We supply workholding to builders and users of mid-size CNC lathes. They want a self-centring four-jaw power chuck, worked by the lathe's own hydraulic cylinder, for square bar, flanges and thin rings as well as round bar.

1. Volume: about 1,000 a year. It is a mid-priced product: cost matters, but not ahead of grip and life.
2. Spindle: ISO 702-1 A2-6 nose (taper 106.375 mm at the face, 7.125° a side, 14 mm high), four M12 bolts on a 133.4 mm circle, one 19.05 mm drive button. The installer brings the bolts and fits them from the front.
3. Drawtube: M60 x 2 external thread, at least 16 mm engaged. It pulls or pushes up to 34.3 kN and may travel 18 mm at most. It cannot be turned, so the setter must connect it from the front, with the chuck on a hoist, and the setting must hold.
4. Bar of 45 mm must pass through.
5. The jaws must move together by at least 6.5 mm on diameter.
6. Total static grip at full pull: at least 75 kN. It must also grip bores from inside.
7. Speed: up to 3,800 rpm, with a third of the static outside grip left.
8. Customers' 8 inch top jaws must fit: 1.5 mm x 60° serration, 14 mm slot, two M12 screws 25 mm apart. Include a set that users can cut to the work, down to 15 mm bar.
9. With jaws as delivered: inside a 265 mm turning circle, no more than 160 mm in front of the spindle face, 28 kg at most.
10. No jaw may come free anywhere in the travel.
11. Chips and coolant are constant. Greasing each shift must need no dismantling; strip-down is every six months.
12. We have a general machine shop with turning, milling and grinding. Regular suppliers offer castings, forgings, heat treatment, plating, springs, sheet metal, mouldings and standard hardware.

**Design reasoning**

**What 34.3 kN has to become**

The cylinder gives 34.3 kN and no more than 18 mm of travel. The jaws need 3.25 mm each and 75 kN between them. The mechanism must therefore trade travel for force, at a ratio that satisfies both.

The worst normal load is full pull with the work held at half the height of a customer's 37 mm top jaws, about 20 mm in front of the face. That load also tries to tip each jaw out of its guide.

**Wedge or bell cranks**

Four bell cranks could do the job. At the required 75 kN each would push its jaw with about 19 kN through a rounded end. With an 8 mm end radius and 16 mm width, that line contact sees about 2,300 MPa while it slides. Cranks also add four levers and four pins.

I choose a plunger with four slanted T-slots, each holding a hook on a master jaw. Pulling the plunger back draws the hooks inward. Pushing it forward spreads them, which grips a bore. The contact is flat in both directions.

**Why 13 degrees**

A 10° slant over the full 18 mm moves the jaws 6.35 mm on diameter, which is too little. At 16° and friction 0.08, the hooks receive 91 kN, and the guides' friction would leave about 73 kN, also too little.

At 13° the required movement takes 14.1 mm of plunger travel. I give it 16 mm: 16 x tan 13° = 3.69 mm a jaw. The hooks receive 34.3 x (cos 13° - 0.08 sin 13°) / (sin 13° + 0.08 cos 13°) = 108 kN. I estimate that guide friction takes some 20% of it, so I rate the total grip at 85.8 kN, or 21.5 kN a jaw. The slant does not lock itself, so the grip depends on the cylinder holding its pressure. That cylinder must therefore have check valves and a pressure switch that stops the spindle.

**Hooks that cannot leave their slots**

Each slot is 10 mm high, with a 30.4 mm head and an 18.4 mm mouth. The hook has a 16 mm neck and a 7 mm lug on each side. With the jaws fully closed, 16 mm of lug length still bears under the plunger's lips. The normal force there is 8.58 / (sin 13° + 0.08 cos 13°) = 28.3 kN on about 150 mm², or roughly 190 MPa. That calls for hard faces, so plunger and master jaws are case-hardened 20MnCr5.

The lips' roots have drilled 6 mm reliefs in place of sharp corners. The plunger's rim is eased 0.3 mm beside each slot, so that lips spreading under load do not bind in the bore.

**Holding the jaws down**

The grip acts about 73 mm in front of the hook's contact when closed. The resulting 21.5 kN x 73 mm = 1,570 N m, over a flange 66 mm long, is a couple of at least 24 kN before the axial pull is counted. Each master jaw has flanges 58 mm wide and 15 mm thick, thinned to 9.5 mm over the plunger's lips. They run under body lips 16 mm thick. The neck, 0.04 mm narrower than its 35 mm guide, locates the jaw sideways.

The body is 42CrMo4 at 40 to 45 HRC: hard enough for the guides and still tough.

**A rear opening big enough for the plunger**

Cutting the spindle taper straight into the body would save a piece, but the plunger would have to pass a 106 mm opening. At the back, the roof of each slot lies 54.3 mm from the axis. Even with the bore cut from 52 to the required 45 mm, the lip there would be 2.4 mm thick at most.

A separate adapter 17 mm thick leaves the body's rear open for a 128 mm plunger. It also serves as the rear stop. The lengths then add up: 27.5 mm of guides and front wall, 30.5 of plunger, 16 of travel, 12 of retaining ring and 5 of adapter recess make a 91 mm body.

**Connecting a drawtube that cannot turn**

A thread cut in the plunger would mean turning the whole chuck on its hoist, and the drive button, with its pocket and the balancing one opposite, would allow only half turns, 1 mm apart. Instead, a C45 draw nut turns inside the plunger, its collar trapped by the retaining ring. With the top jaws and the cover off, a tube wrench reaches its slots. A sprung ball drops into one of twelve dimples, so the setting holds in steps of 0.17 mm.

The ring carries the whole pull through eight M8 screws, 4.3 kN each. At 33 N m each screw clamps with about 20 kN, so the joint stays shut.

**Top jaws and small bar**

The soft jaws are plain C45 blocks, 84.5 x 29 mm and 28 mm high, kept small for the sake of speed, with the customers' serration, slot and screws. For 15 mm bar the user points them and sets them nine teeth inward, where they span 11.3 to 18.7 mm. A square-ended T-nut would hit the round end of its slot after seven teeth, so its inner corners are bevelled.

**Chips and grease**

A cover with a 3 mm sleeve lines the bore, and the plunger laps the sleeve by at least 11.5 mm. A toe on each master jaw runs 0.2 mm under the cover. Each master jaw has a grease nipple sunk in its outer end. Drillings lead from it to both faces of the flanges and down the hook to the wedge faces.

**Making a thousand**

- The body is turned from forged bar. Its bolt holes break into the cavity, so they are drilled before the cavity is bored to size. The guides run open from rim to centre for a T-cutter.
- The 4,000 master jaws a year justify forging dies. They are then milled, case hardened and ground.
- The plunger is turned, and its slots run right through for the milling cutter.
- Ring, nut, cover and adapter are turned; the adapter's taper and face are ground in one holding.
- Soft jaws and T-nuts are milled from bar.
- Screws, plugs, nipples and the detent ball are bought; the detent spring is coiled from wire.

**Order of assembly**

1. Lay the nut in the ring, add ball, spring and set screw, and screw the ring to the plunger.
2. Plug the master jaws' cross holes, feed the jaws from the cavity outward into their guides, and fit the nipples.
3. Push the jaws right in and enter the plunger from the rear. Ramps on its nose lead the hooks into the slots.
4. Fit the adapter, then the cover.
5. Slide in the T-nuts and screw on the soft jaws.
6. Trim the balance at the four M8 holes in the face.

**Check against the brief**

- Volume and price: processes suit 1,000 a year; not costed.
- Spindle: met by the 106.375 mm taper at 7.125° in a 17 mm adapter for the 14 mm nose, four 13 mm holes on 133.4 mm for the M12 bolts, and a 19.5 mm pocket for the 19.05 mm button.
- Drawtube: thread and travel met, with 18 mm of thread (16 asked) and 16 mm of travel (18 allowed) between stops inside the chuck; whether the detent holds the setting in service is to be tested.
- Bar: met, 52 mm clear as drawn.
- Jaw movement: met, 7.4 mm on diameter against 6.5.
- Grip: 85.8 kN expected outside; both outside and inside grip are to be tested.
- Speed: not shown. The sum as drawn leaves 35% with the soft jaws, on an estimated grip, and is not yet secured for the stronger hooks and guides. For a third to remain at 3,800 rpm, a jaw set may have 14,300 / 398² = 0.090 kg m. With top jaws of 95 x 35 x 37 mm it would have about 0.113 kg m and pull outward with 0.113 x 398² = 17.9 kN of its 21.5 kN; fully open, customers' jaws of that size keep a third only up to 3,350 rpm. That misses the 3,800, and the buyer must be asked whether such a limit will do. The smaller soft jaws, 0.025 kg m each in place of 0.053, bring a set to 0.085 kg m, or 0.088 fully open. That pulls with 0.088 x 398² = 13.9 kN and leaves 35%, though users have less to cut. With top jaws of 0.013 kg m at most, a third remains at 4,200 rpm in mid-stroke but only 32% fully open, so that rating must come down to 4,100 rpm. I fit no counterweights. The stronger hooks and guides may add only 0.002 kg m a set; whatever they add beyond that must come off the soft jaws, or the speed is missed. The heavier master jaws may also lower the 4,100 rpm, and the grip left at 3,800 rpm is to be tested, since the static grip is an estimate.
- Top jaws: met by 1.5 mm x 60° teeth, a 14 mm slot and M12 screws 25 mm apart, including 15 mm bar once they are shaped. Uncut, they close only to 29.3 mm over the full stroke.
- Space and mass: met, 217 mm turning circle fully open (265 allowed), 133 mm long (160 allowed), about 23 kg (28 allowed) as drawn; to be checked again with the stronger hooks and guides.
- Jaw retention: met, with the hooks engaged at both ends of travel, by 16 mm of lug at the least.
- Greasing: met for the jaws' guides and the wedge faces, through four nipples. The plunger's rim has no grease way of its own and is greased at strip-down; whether that lasts is to be tested.
- Six months between strip-downs: to be tested. There are no seals, and a pocket between sleeve and draw nut will collect some chips.

One more limit must go to the user. I estimate peak stresses of up to 720 MPa at the hooks' lugs, against 850 to 1,000 MPa that the case should endure; this is still to be tested. Work that touches only two opposite jaws about doubles the stress, so the pull must then be halved. A setter can overlook that, and a broken lug throws the work, so hooks, slots and guides must be enlarged until two jaws can take full pull at no more than the same 720 MPa. That is still missed. The sizes have to be worked out; they will take some of the 27 mm of length and 5 kg in hand, and may cost some of the 7 mm of bore beyond the 45 asked.

The model that follows doesn't have the stronger hooks, slots and guides. I hold back its release for them, and let no chuck run on a cylinder without the valves and switch.

design.py (build123d, millimetres) builds the pieces and their assembly, and ends with product, the parts list, where each made piece names the folder of its shop programs. Its other words: bodies: what moves as one, the first standing still; joins: how the copies of a body hold; joints: a tree, each at 0 in the pose drawn; holds_by: the pair that keeps a setting, or hand, or load; stops: copies that meet at the end of a range; couples: gears, screws, belts and cables; followers: pushed along until they touch; springs: their two ends; order: each copy with the way it comes from, and how far; show: about six seconds of the product at work; stands: false if it is held, hung or bolted down; mounted: what a wall, door or bench holds; spins: how it spins; part_of: the larger machine; yearly: how many are made in a year; spec: the ratings, loads, sizes and flows of such a product.

FILE: design.py
"""Four-jaw through-hole wedge power chuck, 210 mm, for an A2-6 spindle; drawn at mid-stroke.

The chuck's own frame: z along the spindle, z = 0 on the face, a jaw along +x.
"""
import math

from build123d import *


JAWS = 4
JAW_ANGLES = [k * 360 / JAWS for k in range(JAWS)]
BETWEEN = 45  # bolts, face holes and cover screws lie midway between the jaws
THROUGH_D = 52
STROKE, WEDGE = 16, 13  # the plunger's travel and the slant of its slots
SLOPE = math.tan(math.radians(WEDGE))
PLAY = 0.04  # ground sliding fits
SLIP = 0.1  # turned slip fits
EDGE = 0.5  # broken edges
LEAD, WEDGE_LEAD = 1, 1.5  # chamfers that lead one piece into another

# Body
BODY_D, BODY_L, FRONT_CHAMFER, REAR_CHAMFER = 210, 91, 3, 2
RECESS_D, RECESS_DEEP = 170, 5  # the 8 inch power chuck's 170 H6 recess
CAVITY_D, CAVITY_Z, BODY_BORE = 128, -27.5, 60
POCKET_R, POCKET_W, POCKET_Z = 78, 20, -62  # room for the hooks' gussets
GUIDE_NECK, GUIDE_W, LIP_Z, FLOOR_Z = 35, 60, -16, -31
CHANNEL_W, CHANNEL_DEEP = 28, 3
RING_MARKS, MARK_DEEP = (48.5, 82), 0.5  # radii of the vee grooves in the face
BOLT_PCD, BOLT_HOLE, BOLT_CBORE, BOLT_CBORE_DEEP = 133.4, 13, 20, 13  # ISO 702-1 A2-6; the four M12 bolts go in at the lathe
BOLT_SLOT = 14  # behind the guides each bolt hole opens into the cavity as a blunt-edged slot
FACE_PCD, FACE_M, FACE_DEEP, FACE_SINK = 176, 8, 16, 9.5
EYE_ANGLES, EYE_Z, EYE_M, EYE_DEEP, EYE_SINK = (135, 315), -40, 10, 20, 12  # for a lifting eye; the second balances it

# Jaws: x from the inner end, z from the pitch line of the serration
PITCH, TOOTH_ANGLE, TOOTH_TIP = 1.5, 60, 0.45  # 1.5 x 60 degree jaw serration
TOOTH_ROOT = PITCH / 4 / math.tan(math.radians(TOOTH_ANGLE / 2))
PITCH_Z = 2  # above the chuck's face
SLOT_W, JAW_M, JAW_SCREWS = 14, 12, (46, 71)  # 8 inch jaw standard: slot 14, M12 at 25
SOFT_R, SOFT_L, SOFT_W, SOFT_H = 21, 84.5, 29, 28  # small, to keep the grip at speed
SOFT_TEETH, SOFT_GROOVE = 57, 4.5
SOFT_HOLE, SOFT_CBORE, SOFT_CBORE_DEEP = 13, 19, 14
MASTER_R, MASTER_TEETH = 37, 44
MASTER_L = MASTER_TEETH * PITCH
FLANGE_W, FLANGE_BEVEL, PAD_W, PAD_H = 58, 3, 26, 2
UNDERCUT_D, UNDERCUT_ANGLE, UNDERCUT_OUT, UNDERCUT_UP = 3, 30, 0.6, 1.2  # round grinding relief at the flanges' roots
FLANGE_TOP, FLANGE_BOTTOM = LIP_Z - PITCH_Z - PLAY / 2, FLOOR_Z - PITCH_Z + PLAY / 2
PAD_Z = FLOOR_Z - PITCH_Z - PAD_H
TEE_W, TEE_TOP, TEE_FLOOR = 22, -8.5, -17.5
TEE_END, TEE_END_R = 2, 10  # the T-slot is blind at its inner end
TOE_L, TOE_Z, TOE_GAP = 5.5, -17, 0.2  # the toe runs under the cover and keeps chips from the wedge
TNUT_L, TNUT_W, TNUT_H, TNUT_FOOT = 46, 20, 20.5, 8.5
TNUT_BEVEL = 5  # the foot's inner end narrows to the neck and enters the T-slot's round end, for small bar
HOOK_W, HOOK_T, HOOK_NECK, HOOK_BACK, HOOK_END = 30, 10, 16, 22, -64
GUSSET_X, GUSSET_R = 32, 8  # the hook's neck widens toward its root
NOTCH_X, NOTCH_Z, NOTCH_R, SHELF_Z = 26, -27.5, 4, -29  # room for the plunger's lips
LUG_FILLET, RUNOUT_Z, RUNOUT_DEEP = 1, -33, 0.5  # each lug's root, and the wheel's run-out above its face
NIPPLE_Z, NIPPLE_CBORE, NIPPLE_SUNK = -26.5, 14, 12
NIPPLE_M, NIPPLE_L, NIPPLE_TAP = 6, 6.5, 8
GREASE_DEEP, CROSS_X, OUTLET_D, OUTLET_Y = 30, 42, 2.5, 21.2
PLUG_M, PLUG_L, PLUG_TAP, PLUG_SUNK = 5, 5, 6.5, 0.2  # set screws shut the cross hole
GROOVE_D, GROOVE_DEEP = 5, 0.5  # grease grooves, each shut by the face that it slides on
GROOVE_TOP_X, GROOVE_BOTTOM_X, GROOVE_END = 6, 31, 58  # along the flanges
FEED_D, FEED_ANGLE = 4.5, 40  # grease way down the hook
FEED_Z, FEED_Y, FEED_GROOVE = -53, 12, 3  # its outlets through the lugs stay under the plunger's lips over the whole stroke

# Plunger, ring and draw nut: z from the plunger's back
PLUNGER_L, PLUNGER_BORE, PLUNGER_PLAY, FLUTE_D = 30.5, 58.3, 0.02, 15  # the rim is ground to suit the body's bore
NOSE_D, NOSE_L, NOSE_FILLET = 76, 10, 1.2  # the nose laps the cover's sleeve; its ramps pick up the hooks at assembly
SKIRT_L, SKIRT_GAP = 11, 40  # the skirt lengthens the guide and centres the ring; it is cut away behind each slot
EASE_DEEP, EASE_ANGLE, EASE_D = 0.3, 23, 14  # the rim is eased beside each slot, whose lips spread under the pull
PLUNGER_Z = CAVITY_Z - PLUNGER_L - STROKE / 2
WEDGE_R, WEDGE_W, MOUTH_W = 44, 30.4, 18.4  # slot floor's radius at the back; widths of head and mouth
ROOT_D, ROOT_SUNK = 6, 0.2  # drilled reliefs round the roots of the lips
RING_D, RING_T, RING_PLAY = 114, 12, 0.05
RING_PCD, RING_M, RING_TAP, RING_HOLE, RING_CBORE, RING_CBORE_DEEP = 96, 8, 16, 9, 14, 8.5
RING_ANGLES = [a + BETWEEN + side for a in JAW_ANGLES for side in (-15, 15)]
RELIEF_X, RELIEF_W, RELIEF_DEEP, RELIEF_R = 42, 34, 4.5, 5.5  # room for the hooks' ends
NUT_D, COLLAR_D, COLLAR_L, END_PLAY = 70, 76, 12, 0.25
DRAW_M, DRAW_PITCH, DRAW_L = 60, 2, 18  # drawtube thread M60 x 2
RUNOUT_D, RUNOUT_L = 60.5, 3
WRENCH_W, WRENCH_R, WRENCH_DEEP = 8, 34, 4
DIMPLES, DIMPLE_D, DIMPLE_DEEP = 12, 3, 1
DETENT_Z, DETENT_HOLE, DETENT_M, DETENT_TAP = -6, 4.2, 5, 9
DETENT_SCREW_R, DETENT_SCREW_L = 56, 6
BALL_D, SPRING_D, SPRING_WIRE, SPRING_COILS, SPRING_FREE = 4, 4, 0.6, 11, 17

# Cover
COVER_D, COVER_T = 82, -TEE_TOP - PITCH_Z - TOE_GAP
COVER_FLAT = 34.8  # just clear of the closed master jaws
SLEEVE_D, SLEEVE_L = 58, 45
COVER_PCD, COVER_M, COVER_HOLE, COVER_CBORE, COVER_CBORE_DEEP = 70, 5, 5.5, 10, 3.5

# Adapter: z from the face that meets the spindle
ADAPTER_T, ADAPTER_CHAMFER, SPIGOT_PLAY = 17, 1, 0.02
TAPER_D, TAPER_ANGLE = 106.375, 7.125  # ISO 702-1 A2-6 short taper
BUTTON_ANGLES, BUTTON_D, BUTTON_DEEP = (15, 195), 19.5, 6.5  # for the nose's 19.05 drive button; the second pocket balances the first
ADAPTER_PCD, ADAPTER_ANGLES, ADAPTER_M, ADAPTER_TAP = 150, (90, 210, 330), 6, 14
ADAPTER_HOLE, ADAPTER_CBORE, ADAPTER_CBORE_DEEP = 6.6, 11, 7

# Worked out
TAPS = {5: 0.8, 6: 1, 8: 1.25, 10: 1.5, 12: 1.75}  # coarse pitches
POINT = 118  # drill point
WEDGE_X = WEDGE_R - MASTER_R  # where the slot's floor crosses the plunger's back, on the master jaw
WEDGE_Z = PLUNGER_Z - PITCH_Z
GROOVE_LIFT = GROOVE_D / 2 - GROOVE_DEEP
FEED_L = (NIPPLE_Z - FEED_Z) / math.cos(math.radians(FEED_ANGLE))
ROOTS = [(HOOK_T + ROOT_SUNK - ROOT_D / 2, side * WEDGE_W / 2) for side in (1, -1)]
LIP_X = WEDGE_R - SLOPE * PLUNGER_L + HOOK_T / math.cos(math.radians(WEDGE))  # where the lips' undersides meet the plunger's front
EASE_R = (CAVITY_D + EASE_D) / 2 - EASE_DEEP
SOFT_FIRST = (SOFT_L - (SOFT_TEETH - 1) * PITCH) / 2
BALL_R = NUT_D / 2 + math.sqrt(BALL_D ** 2 - DIMPLE_D ** 2) / 2  # seated on a dimple's edge
SPRING_R = BALL_R + math.sqrt(BALL_D ** 2 - (SPRING_D - 2 * SPRING_WIRE) ** 2) / 2  # the ball nests in the spring
SPRING_L = DETENT_SCREW_R - DETENT_SCREW_L - SPRING_R
TNUT_X = sum(JAW_SCREWS) / 2
TNUT_HOLES = [(x - TNUT_X, 0) for x in JAW_SCREWS]
DIMPLE_ANGLES = [BETWEEN + k * 360 / DIMPLES for k in range(DIMPLES)]
ON_BASE = (Align.CENTER, Align.CENTER, Align.MIN)
HANGING = (Align.CENTER, Align.CENTER, Align.MAX)


def polar(r, angle):
    return r * math.cos(math.radians(angle)), r * math.sin(math.radians(angle))


def circle_of(pcd, angles=tuple(a + BETWEEN for a in JAW_ANGLES)):
    return [polar(pcd / 2, a) for a in angles]


def radial(r, angle, z):
    """A plane on a rim, its normal pointing outward."""
    return Plane(origin=(*polar(r, angle), z), z_dir=(*polar(1, angle), 0))


def wedge_x(z, depth=0):
    """x on the master jaw of the slanted plane that lies `depth` above the wedge slot's floor."""
    return WEDGE_X - SLOPE * (z - WEDGE_Z) + depth / math.cos(math.radians(WEDGE))


def drilled_depth(m, thread):
    return thread + 3 * TAPS[m]


def tapped_hole(m, thread, sink=0, drilled=None):
    """Cutter for a blind tapped hole that runs down from z = 0: thread, core, drill point, countersink."""
    core, depth = round(m - TAPS[m], 1) / 2, drilled or drilled_depth(m, thread)
    tip = depth + core / math.tan(math.radians(POINT / 2))
    mouth = [(sink / 2, 0), (m / 2, (m - sink) / 2)] if sink else [(m / 2, 0)]
    with BuildPart(mode=Mode.PRIVATE) as hole:
        with BuildSketch(Plane.XZ):
            Polygon((0, 0), *mouth, (m / 2, -thread), (core, -thread), (core, -depth), (0, -tip), align=None)
        revolve(axis=Axis.Z)
    return hole.part


def tooth_gaps(first, count, width, side):
    """Cutter for a row of serration vees; side is +1 for teeth that point up, -1 for down."""
    with BuildPart(mode=Mode.PRIVATE) as gaps:
        with BuildSketch(Plane.XZ):
            half = (TOOTH_ROOT + TOOTH_TIP) * math.tan(math.radians(TOOTH_ANGLE / 2))
            with Locations([(first + k * PITCH, 0) for k in range(count)]):
                Polygon((0, -side * TOOTH_ROOT), (side * half, side * TOOTH_TIP), (-side * half, side * TOOTH_TIP), align=None)
        extrude(amount=width, both=True)
    return gaps.part


def grease_groove(start, end, d=GROOVE_D):
    """Cutter for a round-bottomed groove whose axis runs along x."""
    with BuildPart(mode=Mode.PRIVATE) as groove:
        with BuildSketch():
            SlotCenterToCenter(end - start, d)
            split(bisect_by=Plane.XZ)
        revolve(axis=Axis.X)
    return Pos((start + end) / 2, 0, 0) * groove.part


def lug_face(stock=0):
    """A lug's outer side, from the notch's ceiling to beyond the hook's end: run-out, wedge face, lead-in."""
    lug, past = HOOK_T - PLAY, 3 * LEAD
    runout = [(wedge_x(z, lug - RUNOUT_DEEP), z) for z in (NOTCH_Z, RUNOUT_Z)]
    face = [(wedge_x(z, lug + stock), z) for z in (RUNOUT_Z - 4 * RUNOUT_DEEP, HOOK_END + LEAD + stock)]
    return [*runout, *face, (face[-1][0] - past, face[-1][1] - past)]


def lug_notch():
    """Cutter for the notch beside the hook's neck; it leaves one lug, with a lead-in and a round root."""
    with BuildPart(mode=Mode.PRIVATE) as notch:
        with BuildSketch(Plane.XZ.offset(HOOK_NECK / 2)) as outline:
            Polygon(*lug_face(), (NOTCH_X, lug_face()[-1][1]), (NOTCH_X, NOTCH_Z), align=None)
            fillet(outline.vertices().group_by(Axis.Y)[-1], NOTCH_R)
        extrude(amount=FLANGE_W / 2)
        fillet(notch.edges().group_by(Axis.Y)[-1], LUG_FILLET)
    return notch.part


def feed_plane():
    """Where the grease way comes out of the hook's inner face; the normal points out along it."""
    dz, dx = polar(1, FEED_ANGLE)
    return Plane(origin=(wedge_x(FEED_Z, PLAY), 0, FEED_Z), z_dir=(-dx, 0, -dz))


def make_body():
    r, seat = BODY_D / 2, RECESS_DEEP - BODY_L
    face_hole, eye_hole = tapped_hole(FACE_M, FACE_DEEP, FACE_SINK), tapped_hole(EYE_M, EYE_DEEP, EYE_SINK)
    adapter_hole = tapped_hole(ADAPTER_M, ADAPTER_TAP)
    with BuildPart() as body:
        with BuildSketch(Plane.XZ):
            Polygon((BODY_BORE / 2, -COVER_T), (BODY_BORE / 2, CAVITY_Z), (CAVITY_D / 2, CAVITY_Z), (CAVITY_D / 2, seat + LEAD),
                    (CAVITY_D / 2 + LEAD, seat), (RECESS_D / 2, seat), (RECESS_D / 2, -BODY_L), (r - REAR_CHAMFER, -BODY_L),
                    (r, REAR_CHAMFER - BODY_L), (r, -FRONT_CHAMFER), (r - FRONT_CHAMFER, 0), (COVER_D / 2, 0), (COVER_D / 2, -COVER_T), align=None)
            with Locations([(mark, 0) for mark in RING_MARKS]):
                RegularPolygon(MARK_DEEP, 4, mode=Mode.SUBTRACT)
        revolve(axis=Axis.Z)
        for plane in (Plane.YZ, Plane.XZ):  # two T-guides cross the face
            with BuildSketch(plane):
                with Locations((0, LIP_Z)):
                    Rectangle(GUIDE_NECK, -LIP_Z, align=(Align.CENTER, Align.MIN))
                with Locations((0, FLOOR_Z)):
                    Rectangle(GUIDE_W, LIP_Z - FLOOR_Z, align=(Align.CENTER, Align.MIN))
                    Rectangle(CHANNEL_W, CHANNEL_DEEP, align=(Align.CENTER, Align.MAX))
                with Locations((GUIDE_NECK / 2, 0), (-GUIDE_NECK / 2, 0)):
                    RegularPolygon(EDGE, 4)
            extrude(amount=r, both=True, mode=Mode.SUBTRACT)
        with BuildSketch(Plane.XY.offset(POCKET_Z)):
            SlotOverall(2 * POCKET_R, POCKET_W)
            SlotOverall(2 * POCKET_R, POCKET_W, rotation=90)
        extrude(amount=FLOOR_Z - POCKET_Z, mode=Mode.SUBTRACT)
        with Locations(circle_of(BOLT_PCD)):
            CounterBoreHole(BOLT_HOLE / 2, BOLT_CBORE / 2, BOLT_CBORE_DEEP)
            Cone(BOLT_CBORE / 2, BOLT_CBORE / 2 + EDGE, EDGE, align=HANGING, mode=Mode.SUBTRACT)
            with Locations((0, 0, -BOLT_CBORE_DEEP)):
                Cone(BOLT_HOLE / 2, BOLT_HOLE / 2 + EDGE, EDGE, align=HANGING, mode=Mode.SUBTRACT)
        with Locations([(x, y, CAVITY_Z) for x, y in circle_of(CAVITY_D)]):
            Cylinder(BOLT_SLOT / 2, BODY_L, align=HANGING, mode=Mode.SUBTRACT)
        with Locations(circle_of(COVER_PCD)):
            Hole(COVER_M / 2)
        with Locations(circle_of(FACE_PCD)):
            add(face_hole, mode=Mode.SUBTRACT)
        with Locations([radial(r, a, EYE_Z) for a in EYE_ANGLES]):
            add(eye_hole, mode=Mode.SUBTRACT)
        with Locations([Location((x, y, seat), (180, 0, 0)) for x, y in circle_of(ADAPTER_PCD, ADAPTER_ANGLES)]):
            add(adapter_hole, mode=Mode.SUBTRACT)
    return body.part


def master_plan():
    """The master jaw seen from the front; the flanges' outer ends are bevelled to follow the rim."""
    half = [(0, FLANGE_W / 2), (MASTER_L - FLANGE_BEVEL, FLANGE_W / 2), (MASTER_L, (GUIDE_NECK - PLAY) / 2)]
    return half + [(x, -y) for x, y in reversed(half)]


def make_master_jaw():
    teeth = tooth_gaps(0, MASTER_TEETH + 1, GUIDE_NECK, 1)
    grease_way = tapped_hole(NIPPLE_M, NIPPLE_TAP, drilled=GREASE_DEEP)
    grooves = [Pos(0, 0, FLANGE_TOP + GROOVE_LIFT) * grease_groove(GROOVE_TOP_X, GROOVE_END),
               Pos(0, 0, FLANGE_BOTTOM - GROOVE_LIFT) * grease_groove(GROOVE_BOTTOM_X, GROOVE_END)]
    hook_groove = Pos(feed_plane().origin) * Rot(0, 0, 90) * grease_groove(-FEED_Y, FEED_Y, FEED_GROOVE)
    neck, notch = (GUIDE_NECK - PLAY) / 2, lug_notch()
    with BuildPart() as jaw:
        with BuildSketch(Plane.XY.offset(FLANGE_BOTTOM)):
            Polygon(*master_plan(), align=None)
        extrude(amount=FLANGE_TOP - FLANGE_BOTTOM, dir=(0, 0, 1))
        with BuildSketch(Plane.XZ):  # the shelf under which the plunger passes
            with Locations((0, SHELF_Z)):
                Rectangle(HOOK_BACK, SHELF_Z - PAD_Z, align=(Align.MIN, Align.MAX))
        extrude(amount=FLANGE_W, both=True, mode=Mode.SUBTRACT)
        with BuildSketch(Plane.XZ):  # the neck and its toe
            Polygon((0, FLANGE_TOP), (MASTER_L, FLANGE_TOP), (MASTER_L, TOOTH_TIP), (0, TOOTH_TIP),
                    (0, TEE_TOP), (-TOE_L, TEE_TOP), (-TOE_L, TOE_Z), (0, TOE_Z), align=None)
        extrude(amount=neck, both=True)
        with Locations((HOOK_BACK, 0, PAD_Z)):
            Box(MASTER_L - HOOK_BACK, PAD_W, FLANGE_BOTTOM - PAD_Z, align=(Align.MIN, Align.CENTER, Align.MIN))
        with BuildSketch(Plane.XZ):  # the hook
            x, z = wedge_x(HOOK_END + WEDGE_LEAD, PLAY), HOOK_END + WEDGE_LEAD
            Polygon((0, SHELF_Z), (0, z + x / SLOPE), (x, z), (x + WEDGE_LEAD, HOOK_END), (HOOK_BACK, HOOK_END), (HOOK_BACK, SHELF_Z), align=None)
        extrude(amount=HOOK_W / 2, both=True)
        with BuildSketch(Plane.XZ) as gusset:
            Polygon((HOOK_BACK, HOOK_END), (GUSSET_X, PAD_Z), (MASTER_L, PAD_Z), (MASTER_L, SHELF_Z), (HOOK_BACK, SHELF_Z), align=None)
            fillet(gusset.vertices().sort_by_distance((GUSSET_X, PAD_Z))[0], GUSSET_R)
        extrude(amount=HOOK_NECK / 2, both=True)
        add([notch, notch.mirror(Plane.XZ)], mode=Mode.SUBTRACT)
        with BuildSketch(Plane.YZ):  # mouth of the T-slot, and the grinding reliefs
            with Locations((0, TEE_TOP)):
                Rectangle(SLOT_W, TOOTH_TIP - TEE_TOP, align=(Align.CENTER, Align.MIN))
            with Locations(Location((neck + UNDERCUT_OUT, FLANGE_TOP + UNDERCUT_UP), UNDERCUT_ANGLE)):
                SlotCenterPoint((UNDERCUT_D, 0), (0, 0), UNDERCUT_D)
            mirror(about=Plane.YZ)
        extrude(amount=MASTER_L, both=True, mode=Mode.SUBTRACT)
        with BuildSketch(Plane.XY.offset(TEE_FLOOR)):  # head of the T-slot, square-cornered as its cutter leaves it
            with Locations((TEE_END, 0)):
                RectangleRounded(2 * MASTER_L, TEE_W, TEE_END_R, align=(Align.MIN, Align.CENTER))
        extrude(amount=TEE_TOP - TEE_FLOOR, mode=Mode.SUBTRACT)
        add(teeth, mode=Mode.SUBTRACT)
        with Locations(Plane.YZ.offset(MASTER_L) * Pos(0, NIPPLE_Z)):
            Hole(NIPPLE_CBORE / 2, NIPPLE_SUNK)
            with Locations((0, 0, -NIPPLE_SUNK)):
                add(grease_way, mode=Mode.SUBTRACT)
        with Locations([Plane.XZ * Pos(CROSS_X, NIPPLE_Z, side * FLANGE_W / 2) for side in (1, -1)]):  # grease to both flanges
            Hole((PLUG_M - TAPS[PLUG_M]) / 2)
            Hole(PLUG_M / 2, PLUG_TAP)
        with Locations((0, OUTLET_Y), (0, -OUTLET_Y)):
            with Locations((CROSS_X, 0)):
                Hole(OUTLET_D / 2)
            add(grooves, mode=Mode.SUBTRACT)
        with Locations(feed_plane()):  # grease to the wedge: down the hook, across its inner face and out through both lugs
            Hole(FEED_D / 2, FEED_L)
        add(hook_groove, mode=Mode.SUBTRACT)
        with Locations([Plane.YZ * Pos(y, FEED_Z) for y in (FEED_Y, -FEED_Y)]):
            Hole(OUTLET_D / 2)
    return jaw.part


def soft_plan():
    """The soft jaw seen from the front, its corners broken."""
    half = [(0, SOFT_W / 2 - EDGE), (EDGE, SOFT_W / 2), (SOFT_L - EDGE, SOFT_W / 2), (SOFT_L, SOFT_W / 2 - EDGE)]
    return half + [(x, -y) for x, y in reversed(half)]


def make_soft_jaw():
    teeth = tooth_gaps(SOFT_FIRST, SOFT_TEETH, SOFT_W, -1)
    with BuildPart() as jaw:
        with BuildSketch(Plane.XY.offset(-TOOTH_TIP)):
            Polygon(*soft_plan(), align=None)
        extrude(amount=SOFT_H + TOOTH_TIP, dir=(0, 0, 1))
        with Locations([(x, 0, SOFT_H) for x in JAW_SCREWS]):
            CounterBoreHole(SOFT_HOLE / 2, SOFT_CBORE / 2, SOFT_CBORE_DEEP)
        chamfer(jaw.edges().group_by(Axis.Z)[-1], EDGE)
        with Locations((0, 0, SOFT_GROOVE)):  # takes the T-nut's neck
            Box(SOFT_L, SLOT_W, SOFT_GROOVE + TOOTH_TIP, align=(Align.MIN, Align.CENTER, Align.MAX), mode=Mode.SUBTRACT)
        add(teeth, mode=Mode.SUBTRACT)
    return jaw.part


def t_nut_plan():
    """The T-nut's foot seen from the front, its inner corners bevelled."""
    half = [(-TNUT_L / 2, (SLOT_W - PLAY) / 2), (TNUT_BEVEL - TNUT_L / 2, TNUT_W / 2), (TNUT_L / 2, TNUT_W / 2)]
    return half + [(x, -y) for x, y in reversed(half)]


def make_t_nut():  # z = 0 on the shoulders
    with BuildPart() as nut:
        with BuildSketch():
            Polygon(*t_nut_plan(), align=None)
        extrude(amount=TNUT_FOOT, dir=(0, 0, -1))
        Box(TNUT_L, SLOT_W - PLAY, TNUT_H - TNUT_FOOT, align=ON_BASE)
        with Locations(TNUT_HOLES):
            Hole(JAW_M / 2)
    return nut.part


def slot_place(angle):
    """A wedge slot's own frame: x is the height above its floor, z runs along it from the plunger's back."""
    return Rot(0, 0, angle) * Pos(WEDGE_R, 0, 0) * Rot(0, -WEDGE, 0)


def make_plunger():
    screw_hole = tapped_hole(RING_M, RING_TAP)
    r, tip, seat = (CAVITY_D - PLUNGER_PLAY) / 2, PLUNGER_L + NOSE_L, (COLLAR_D / 2 + END_PLAY, COLLAR_L + END_PLAY)
    along = (Align.MIN, Align.CENTER, Align.CENTER)
    with BuildPart() as plunger:
        with BuildSketch(Plane.XZ) as section:
            Polygon((seat[0], 0), (RING_D / 2, 0), (RING_D / 2, EDGE - SKIRT_L), (RING_D / 2 + EDGE, -SKIRT_L), (r - EDGE, -SKIRT_L),
                    (r, EDGE - SKIRT_L), (r, PLUNGER_L - EDGE), (r - EDGE, PLUNGER_L), (NOSE_D / 2, PLUNGER_L), (NOSE_D / 2, tip - EDGE),
                    (NOSE_D / 2 - EDGE, tip), (PLUNGER_BORE / 2 + EDGE, tip), (PLUNGER_BORE / 2, tip - EDGE), (PLUNGER_BORE / 2, seat[1]), seat, align=None)
            fillet(section.vertices().sort_by_distance((NOSE_D / 2, PLUNGER_L))[0], NOSE_FILLET)
        revolve(axis=Axis.Z)
        with Locations([slot_place(a) for a in JAW_ANGLES]):  # slanted T-slots
            Box(HOOK_T, WEDGE_W, 3 * PLUNGER_L, align=along, mode=Mode.SUBTRACT)
            Box(3 * HOOK_T, MOUTH_W, 3 * PLUNGER_L, align=along, mode=Mode.SUBTRACT)
            with Locations(ROOTS):
                Hole(ROOT_D / 2)
        with BuildSketch(Plane.XY.offset(PLUNGER_L)):  # lead-in on the lips
            with PolarLocations(LIP_X - WEDGE_LEAD, JAWS):
                SlotCenterToCenter(WEDGE_W - 2 * WEDGE_LEAD, 4 * WEDGE_LEAD, rotation=90)
        extrude(amount=-WEDGE_LEAD, taper=45, mode=Mode.SUBTRACT)
        with BuildSketch():  # gaps in the skirt
            with PolarLocations(RING_D / 2, JAWS):
                Rectangle(SKIRT_GAP, SKIRT_GAP)
        extrude(amount=-SKIRT_L, mode=Mode.SUBTRACT)
        with BuildSketch():  # the eased stretches of the rim
            with PolarLocations(0, JAWS):
                SlotArc(Edge.make_circle(EASE_R, start_angle=-EASE_ANGLE, end_angle=EASE_ANGLE), EASE_D)
        extrude(amount=PLUNGER_L, both=True, mode=Mode.SUBTRACT)
        with Locations(circle_of(BOLT_PCD)):  # flutes clear the mounting bolts
            Hole(FLUTE_D / 2)
        with Locations([Location(at, (180, 0, 0)) for at in circle_of(RING_PCD, RING_ANGLES)]):
            add(screw_hole, mode=Mode.SUBTRACT)
    return plunger.part


def make_retaining_ring():
    with BuildPart() as ring:
        Cylinder((RING_D - RING_PLAY) / 2, RING_T, align=HANGING)
        Hole(NUT_D / 2 + SLIP)
        chamfer(ring.edges().filter_by(GeomType.CIRCLE), EDGE)
        with BuildSketch():
            with PolarLocations(RELIEF_X, JAWS):
                RectangleRounded(RELIEF_W, RELIEF_W, RELIEF_R, align=(Align.MIN, Align.CENTER))
        extrude(amount=-RELIEF_DEEP, mode=Mode.SUBTRACT)
        with Locations([Location((x, y, -RING_T), (180, 0, 0)) for x, y in circle_of(RING_PCD, RING_ANGLES)]):
            CounterBoreHole(RING_HOLE / 2, RING_CBORE / 2, RING_CBORE_DEEP)
        with Locations(radial(RING_D / 2, BETWEEN, DETENT_Z)):
            Hole(DETENT_HOLE / 2, (RING_D - NUT_D) / 2 + 1)
            Hole(DETENT_M / 2, DETENT_TAP)
    return ring.part


def make_draw_nut():
    thread_end = DRAW_L - RING_T
    with BuildPart() as nut:
        with BuildSketch(Plane.XZ):
            Polygon((DRAW_M / 2, -RING_T), (NUT_D / 2 - EDGE, -RING_T), (NUT_D / 2, EDGE - RING_T), (NUT_D / 2, 0), (COLLAR_D / 2, 0),
                    (COLLAR_D / 2, COLLAR_L - EDGE), (COLLAR_D / 2 - EDGE, COLLAR_L), (THROUGH_D / 2, COLLAR_L),
                    (THROUGH_D / 2, thread_end + RUNOUT_L), (RUNOUT_D / 2, thread_end + RUNOUT_L), (RUNOUT_D / 2, thread_end),
                    (DRAW_M / 2, thread_end), align=None)
        revolve(axis=Axis.Z)
        with BuildSketch(Plane.XY.offset(COLLAR_L)):  # slots for the tube wrench
            SlotOverall(2 * WRENCH_R, WRENCH_W)
            SlotOverall(2 * WRENCH_R, WRENCH_W, rotation=90)
        extrude(amount=-WRENCH_DEEP, mode=Mode.SUBTRACT)
        with Locations([radial(NUT_D / 2, a, DETENT_Z) for a in DIMPLE_ANGLES]):  # dimples for the detent
            Hole(DIMPLE_D / 2, DIMPLE_DEEP)
            with Locations((0, 0, -DIMPLE_DEEP)):
                Cone(0, DIMPLE_D / 2, DIMPLE_D / 2 / math.tan(math.radians(POINT / 2)), align=HANGING, mode=Mode.SUBTRACT)
    return nut.part


def make_cover():
    with BuildPart() as cover:
        Cylinder(COVER_D / 2 - SLIP / 2, COVER_T, align=HANGING)
        Cylinder(SLEEVE_D / 2, SLEEVE_L, align=HANGING)
        Hole(THROUGH_D / 2)
        end, seat, face = [level.sort_by(SortBy.RADIUS) for level in cover.edges().filter_by(GeomType.CIRCLE).group_by(Axis.Z)]
        chamfer([end[-1], seat[-1], face[0]], EDGE)
        with BuildSketch():  # a flat before each master jaw
            with PolarLocations(COVER_FLAT, JAWS):
                Rectangle(COVER_D, COVER_D, align=(Align.MIN, Align.CENTER))
        extrude(amount=-COVER_T, mode=Mode.SUBTRACT)
        with Locations(circle_of(COVER_PCD)):
            CounterBoreHole(COVER_HOLE / 2, COVER_CBORE / 2, COVER_CBORE_DEEP)
    return cover.part


def taper_r(z):
    return TAPER_D / 2 - z * math.tan(math.radians(TAPER_ANGLE))


def make_adapter():
    r, c = (RECESS_D - SPIGOT_PLAY) / 2, ADAPTER_CHAMFER
    with BuildPart() as adapter:
        with BuildSketch(Plane.XZ):
            Polygon((taper_r(LEAD), LEAD), (taper_r(LEAD) + LEAD, 0), (r - c, 0), (r, c), (r, ADAPTER_T - c), (r - c, ADAPTER_T),
                    (taper_r(ADAPTER_T), ADAPTER_T), align=None)
        revolve(axis=Axis.Z)
        with Locations(circle_of(BOLT_PCD)):
            Hole(BOLT_HOLE / 2)
        with Locations(circle_of(BOLT_PCD, BUTTON_ANGLES)):
            Hole(BUTTON_D / 2, BUTTON_DEEP)
        with Locations([Location(at, (180, 0, 0)) for at in circle_of(ADAPTER_PCD, ADAPTER_ANGLES)]):
            CounterBoreHole(ADAPTER_HOLE / 2, ADAPTER_CBORE / 2, ADAPTER_CBORE_DEEP)
    return adapter.part


def make_detent_spring():
    with BuildPart() as spring:
        Cylinder(SPRING_D / 2, SPRING_L, align=ON_BASE)
        Hole(SPRING_D / 2 - SPRING_WIRE)
    return spring.part


def make_cap_screw(m, length, head_d, key):  # ISO 4762
    with BuildPart() as screw:
        Cylinder(head_d / 2, m, align=ON_BASE)
        chamfer(screw.edges().group_by(Axis.Z)[-1], m / 10)
        Cylinder(m / 2, length, align=HANGING)
        chamfer(screw.edges().group_by(Axis.Z)[0], 0.6)
        with BuildSketch(Plane.XY.offset(m)):
            RegularPolygon(key / 2, 6, major_radius=False)
        extrude(amount=-0.55 * m, mode=Mode.SUBTRACT)
    return screw.part


def make_button_screw(m=COVER_M, length=10, head_d=9.5, head_h=2.75, key=3):  # ISO 7380
    with BuildPart() as screw:
        with BuildSketch(Plane.XZ):
            with BuildLine():
                Polyline((1.9, head_h), (0, head_h), (0, -length), (m / 2, -length), (m / 2, 0), (head_d / 2, 0), (head_d / 2, 0.4))
                RadiusArc((1.9, head_h), (head_d / 2, 0.4), 5.5)
            make_face()
        revolve(axis=Axis.Z)
        with BuildSketch(Plane.XY.offset(head_h)):
            RegularPolygon(key / 2, 6, major_radius=False)
        extrude(amount=-1.6, mode=Mode.SUBTRACT)
    return screw.part


def make_set_screw(m, length, key=2.5):  # ISO 4026
    with BuildPart() as screw:
        Cylinder(m / 2, length, align=HANGING)
        with BuildSketch():
            RegularPolygon(key / 2, 6, major_radius=False)
        extrude(amount=-key, mode=Mode.SUBTRACT)
    return screw.part


def make_grease_nipple(across_flats=7, head_h=3, bore=2):  # DIN 3405 A: a pointed nozzle reaches its funnel in the recess
    with BuildPart() as nipple:
        with BuildSketch():
            RegularPolygon(across_flats / 2, 6, major_radius=False)
        extrude(amount=head_h)
        Cylinder(NIPPLE_M / 2, NIPPLE_L, align=HANGING)
        with Locations((0, 0, head_h)):
            CounterSinkHole(bore / 2, NIPPLE_M / 2, counter_sink_angle=120)
    return nipple.part


CHUCK = Pos(0, 0, BODY_D / 2) * Rot(90, 0, 0) * Rot(0, 0, BETWEEN)
STATIONS = [CHUCK * Rot(0, 0, a) * Pos(0, 0, PITCH_Z) for a in JAW_ANGLES]
MASTER = STATIONS[0] * Pos(MASTER_R, 0, 0)
PLUNGER = CHUCK * Pos(0, 0, PLUNGER_Z)
ADAPTER = CHUCK * Pos(0, 0, RECESS_DEEP - BODY_L - ADAPTER_T)
DETENT = PLUNGER * radial(0, BETWEEN, DETENT_Z).location
FLIP = Rot(180, 0, 0)
FRONT, BACK = [0, -1, 0], [0, 1, 0]
OUT = [tuple(Plane(station).x_dir) for station in STATIONS]
DETENT_OUT = tuple(Plane(DETENT).z_dir)
N = range(1, JAWS + 1)
FEED_IN = 46  # a master jaw lies this far inward when it passes through the cavity
PULL, GRIP = 34300, 85800  # newtons: rated drawtube pull, total static grip
GRIP_Z = 18.5  # the work is held at half the height of a customer's 37 mm top jaw


def spot(place, x=0, y=0, z=0):
    return tuple((place * Pos(x, y, z)).position)


def copies(name, first, last):
    return [f"{name}-{k}" for k in range(first, last + 1)]


def pair(name, jaw):
    return copies(name, 2 * jaw - 1, 2 * jaw)


product = {
    "name": "Four-jaw hydraulic power chuck, 210 mm, A2-6",
    "yearly": 1000,
    "part_of": "CNC lathe",
    "stands": False,
    "mounted": ["Adapter-1"],  # the lathe's four M12 bolts draw the body, with the adapter under it, onto the spindle
    "pieces": {
        "Body": {"folder": "body", "material": "alloy steel 42CrMo4", "finish": "polished steel"},  # ground bright
        "Master jaw": {"folder": "master_jaw", "material": "case-hardening steel 20MnCr5", "finish": "steel"},
        "Soft jaw": {"folder": "soft_jaw", "material": "steel C45", "finish": "steel"},  # left soft: the user bores it to the work
        "T-nut": {"folder": "t_nut", "material": "alloy steel 42CrMo4", "finish": "blackened steel"},
        "Plunger": {"folder": "plunger", "material": "case-hardening steel 20MnCr5", "finish": "steel"},
        "Retaining ring": {"folder": "retaining_ring", "material": "alloy steel 42CrMo4", "finish": "steel"},
        "Draw nut": {"folder": "draw_nut", "material": "steel C45", "finish": "steel"},
        "Cover": {"folder": "cover", "material": "steel C45", "finish": "blackened steel"},
        "Adapter": {"folder": "adapter", "material": "alloy steel 42CrMo4", "finish": "steel"},
        "Detent spring": {"folder": "detent_spring", "material": "spring steel", "finish": "steel"},
        "Detent ball": {"bought": "BALL 4"},
        "Detent screw": {"bought": "ISO4026 M5x6", "finish": "blackened steel"},
        "Jaw screw": {"bought": "ISO4762 M12x30", "finish": "blackened steel"},  # all cap screws are class 12.9
        "Ring screw": {"bought": "ISO4762 M8x16", "finish": "blackened steel"},
        "Adapter screw": {"bought": "ISO4762 M6x20", "finish": "blackened steel"},
        "Cover screw": {"bought": "ISO7380 M5x10", "finish": "blackened steel"},
        "Plug": {"bought": "ISO4026 M5x5", "finish": "blackened steel"},
        "Grease nipple": {"bought": "grease nipple M6, DIN 3405 A, funnel head", "material": "zinc steel", "finish": "zinc steel",
                          "grams": 1.7, "threads": [{"male": True, "d": NIPPLE_M, "pitch": 1, "from": [0, 0, -NIPPLE_L], "to": [0, 0, 0]}]},
    },
    "bodies": {
        "chuck": ["Body-1"],
        "plunger": ["Plunger-1", "Retaining ring-1", "Detent screw-1", "Detent spring-1", *copies("Ring screw", 1, len(RING_ANGLES))],
        "draw nut": ["Draw nut-1"],
        "ball": ["Detent ball-1"],
        # with its screws slack, a soft jaw shifts in steps of 1.5 or turns end for end; here it stays on its master jaw
        **{f"jaw {n}": [f"Master jaw-{n}", f"Soft jaw-{n}", f"T-nut-{n}", f"Grease nipple-{n}", *pair("Plug", n), *pair("Jaw screw", n)] for n in N},
    },
    "joins": [["Detent screw-1", "Retaining ring-1", "glue"],  # these set screws are threaded in with thread-locker
              *[[plug, f"Master jaw-{n}", "glue"] for n in N for plug in pair("Plug", n)]],
    "joints": [
        {"name": "draw", "type": "slide", "on": "chuck", "moves": "plunger", "at": spot(PLUNGER), "axis": FRONT,
         "range": [-STROKE / 2, STROKE / 2], "holds_by": "load"},  # the lathe's cylinder moves and holds it through the drawtube
        *[{"name": f"jaw {n}", "type": "slide", "on": "chuck", "moves": f"jaw {n}", "at": spot(station, MASTER_R + MASTER_L / 2, 0, NIPPLE_Z),
           "axis": out, "range": [-SLOPE * STROKE / 2, SLOPE * STROKE / 2]} for n, station, out in zip(N, STATIONS, OUT)],
        {"name": "set nut", "type": "hinge", "on": "plunger", "moves": "draw nut", "at": spot(PLUNGER), "axis": FRONT,
         "holds_by": ["Detent ball-1", "Draw nut-1"]},
        {"name": "detent", "type": "slide", "on": "plunger", "moves": "ball", "at": spot(DETENT, z=BALL_R), "axis": DETENT_OUT,
         "range": [0, (NUT_D + BALL_D) / 2 - BALL_R]},
    ],
    # each couple is a 13 degree wedge: the jaw's hook in a slanted T-slot, driven both ways
    "couples": [{"follows": f"jaw {n}", "drive": "draw", "ratio": SLOPE, "between": [f"Master jaw-{n}", "Plunger-1"]} for n in N],
    "followers": [{"joint": "detent", "between": ["Detent ball-1", "Draw nut-1"], "toward": -1}],
    "springs": [{"copy": "Detent spring-1", "from": ["ball", spot(DETENT, z=SPRING_R)],
                 "to": ["plunger", spot(DETENT, z=SPRING_R + SPRING_L)]}],
    "stops": [{"joint": "draw", "at": STROKE / 2, "between": ["Plunger-1", "Body-1"]},
              {"joint": "draw", "at": -STROKE / 2, "between": ["Retaining ring-1", "Adapter-1"]}],
    "order": [
        {"put": ["Body-1"]},
        *[{"group": f"slide {n}", "steps": [
            {"put": [f"Master jaw-{n}"]},
            *[{"put": [plug], "from": OUT[(n - side) % JAWS], "travel": 10} for plug, side in zip(pair("Plug", n), (0, 2))]]} for n in N],
        # a master jaw goes in through the cavity from the rear, then outward along its guide
        *[{"put": [f"@slide {n}"], "path": [[-FEED_IN * v for v in out], [0, BODY_L + 10, 0]]} for n, out in zip(N, OUT)],
        *[{"put": [f"Grease nipple-{n}"], "from": out, "travel": 25} for n, out in zip(N, OUT)],
        {"group": "nut", "steps": [
            {"put": ["Retaining ring-1"]},
            {"put": ["Draw nut-1"], "from": FRONT, "travel": 20},
            *[{"put": [f"Detent {part}-1"], "from": DETENT_OUT, "travel": 30} for part in ("ball", "spring", "screw")]]},
        {"group": "wedge", "steps": [
            {"put": ["Plunger-1"]},
            {"put": ["@nut"], "from": BACK, "travel": 30},
            {"put": copies("Ring screw", 1, len(RING_ANGLES)), "from": BACK, "travel": 30}]},
        {"put": ["@wedge"], "from": BACK, "travel": 70},  # the jaws start right in; the nose's ramps push them out and into the slots
        {"put": ["Adapter-1"], "from": BACK, "travel": 20},
        {"put": copies("Adapter screw", 1, 3), "from": BACK, "travel": 35},
        {"put": ["Cover-1"], "from": FRONT, "travel": 50},
        {"put": copies("Cover screw", 1, JAWS), "from": FRONT, "travel": 20},
        *[{"put": [f"T-nut-{n}"], "from": out, "travel": 55} for n, out in zip(N, OUT)],
        {"put": copies("Soft jaw", 1, JAWS), "from": FRONT, "travel": 20},
        {"put": copies("Jaw screw", 1, 2 * JAWS), "from": FRONT, "travel": 60},
    ],
    # Top speed 4,200 rpm, with top jaws of 0.013 kg m each at most. The uncut blanks, 0.025 kg m each, are good for 3,800 rpm:
    # there the centrifugal force of a whole jaw set takes just under two thirds of the outside grip at full pull.
    "spins": {"axis": FRONT, "at": spot(CHUCK)},  # not freely: the lathe's spindle turns it
    "show": [{"move": {"draw": STROKE / 2}, "seconds": 0.8}, {"move": {"draw": -STROKE / 2}, "seconds": 1.2}, {"move": {"spin": 360}, "seconds": 2},
             {"move": {"draw": STROKE / 2}, "seconds": 1.2}, {"move": {"draw": 0}, "seconds": 0.8}],
    "spec": {
        "size": [BODY_D, None, BODY_D],
        "grams": 23000,
        "mates": [["Adapter-1", "A2-6 chuck"], ["Body-1", "power chuck 8 in"], ["Master jaw-1", "jaw 8 in"], ["Draw nut-1", "M60x2"]],
        "work": [{"drive": "draw", "by": "fluid", "out": "jaw 1", "travel": SLOPE * STROKE, "newtons": GRIP / JAWS, "rated": PULL}],
        # one of four like ways: from the nipple to the wedge face of a lug, and to the top of a flange
        "flows": [{"of": "grease", "in": spot(MASTER, MASTER_L - NIPPLE_SUNK - NIPPLE_TAP, 0, NIPPLE_Z), "out": spot(MASTER, *outlet)}
                  for outlet in ((wedge_x(FEED_Z, HOOK_T - 1), FEED_Y, FEED_Z), (CROSS_X, OUTLET_Y, FLANGE_TOP - 1))],
        "loads": [{"joint": "draw", "newtons": PULL},
                  {"on": "Soft jaw-1", "newtons": GRIP / JAWS, "way": OUT[0], "at": spot(STATIONS[0], SOFT_R, 0, GRIP_Z)}],
    },
}

if __name__ == "__main__":
    master, soft, t_nut, nipple = make_master_jaw(), make_soft_jaw(), make_t_nut(), make_grease_nipple()
    plug = make_set_screw(PLUG_M, PLUG_L)
    jaw_screw, ring_screw = make_cap_screw(JAW_M, 30, 18, 10), make_cap_screw(RING_M, 16, 13, 6)
    adapter_screw, cover_screw = make_cap_screw(ADAPTER_M, 20, 10, 5), make_button_screw()
    assembly = Compound(children=[
        CHUCK * make_body(),  # Body-1
        *[s * Pos(MASTER_R, 0, 0) * master for s in STATIONS],  # Master jaw
        *[s * Pos(MASTER_R + MASTER_L - NIPPLE_SUNK, 0, NIPPLE_Z) * Rot(0, 90, 0) * nipple for s in STATIONS],  # Grease nipple
        *[s * Pos(MASTER_R + CROSS_X, side * (FLANGE_W / 2 - PLUG_SUNK), NIPPLE_Z) * Rot(-90 * side, 0, 0) * plug for s in STATIONS for side in (1, -1)],  # Plug
        *[s * Pos(SOFT_R, 0, 0) * soft for s in STATIONS],  # Soft jaw
        *[s * Pos(SOFT_R + TNUT_X, 0, TEE_TOP) * t_nut for s in STATIONS],  # T-nut
        *[s * Pos(SOFT_R + x, 0, SOFT_H - SOFT_CBORE_DEEP) * jaw_screw for s in STATIONS for x in JAW_SCREWS],  # Jaw screw
        PLUNGER * make_plunger(),  # Plunger-1
        PLUNGER * make_draw_nut(),  # Draw nut-1
        PLUNGER * make_retaining_ring(),  # Retaining ring-1
        *[PLUNGER * Pos(x, y, RING_CBORE_DEEP - RING_T) * FLIP * ring_screw for x, y in circle_of(RING_PCD, RING_ANGLES)],  # Ring screw
        DETENT * Pos(0, 0, BALL_R) * Sphere(BALL_D / 2),  # Detent ball-1
        DETENT * Pos(0, 0, SPRING_R) * make_detent_spring(),  # Detent spring-1
        DETENT * Pos(0, 0, DETENT_SCREW_R) * make_set_screw(DETENT_M, DETENT_SCREW_L),  # Detent screw-1
        ADAPTER * make_adapter(),  # Adapter-1
        *[ADAPTER * Pos(x, y, ADAPTER_CBORE_DEEP) * FLIP * adapter_screw for x, y in circle_of(ADAPTER_PCD, ADAPTER_ANGLES)],  # Adapter screw
        CHUCK * make_cover(),  # Cover-1
        *[CHUCK * Pos(x, y, -COVER_CBORE_DEEP) * cover_screw for x, y in circle_of(COVER_PCD)],  # Cover screw
    ])
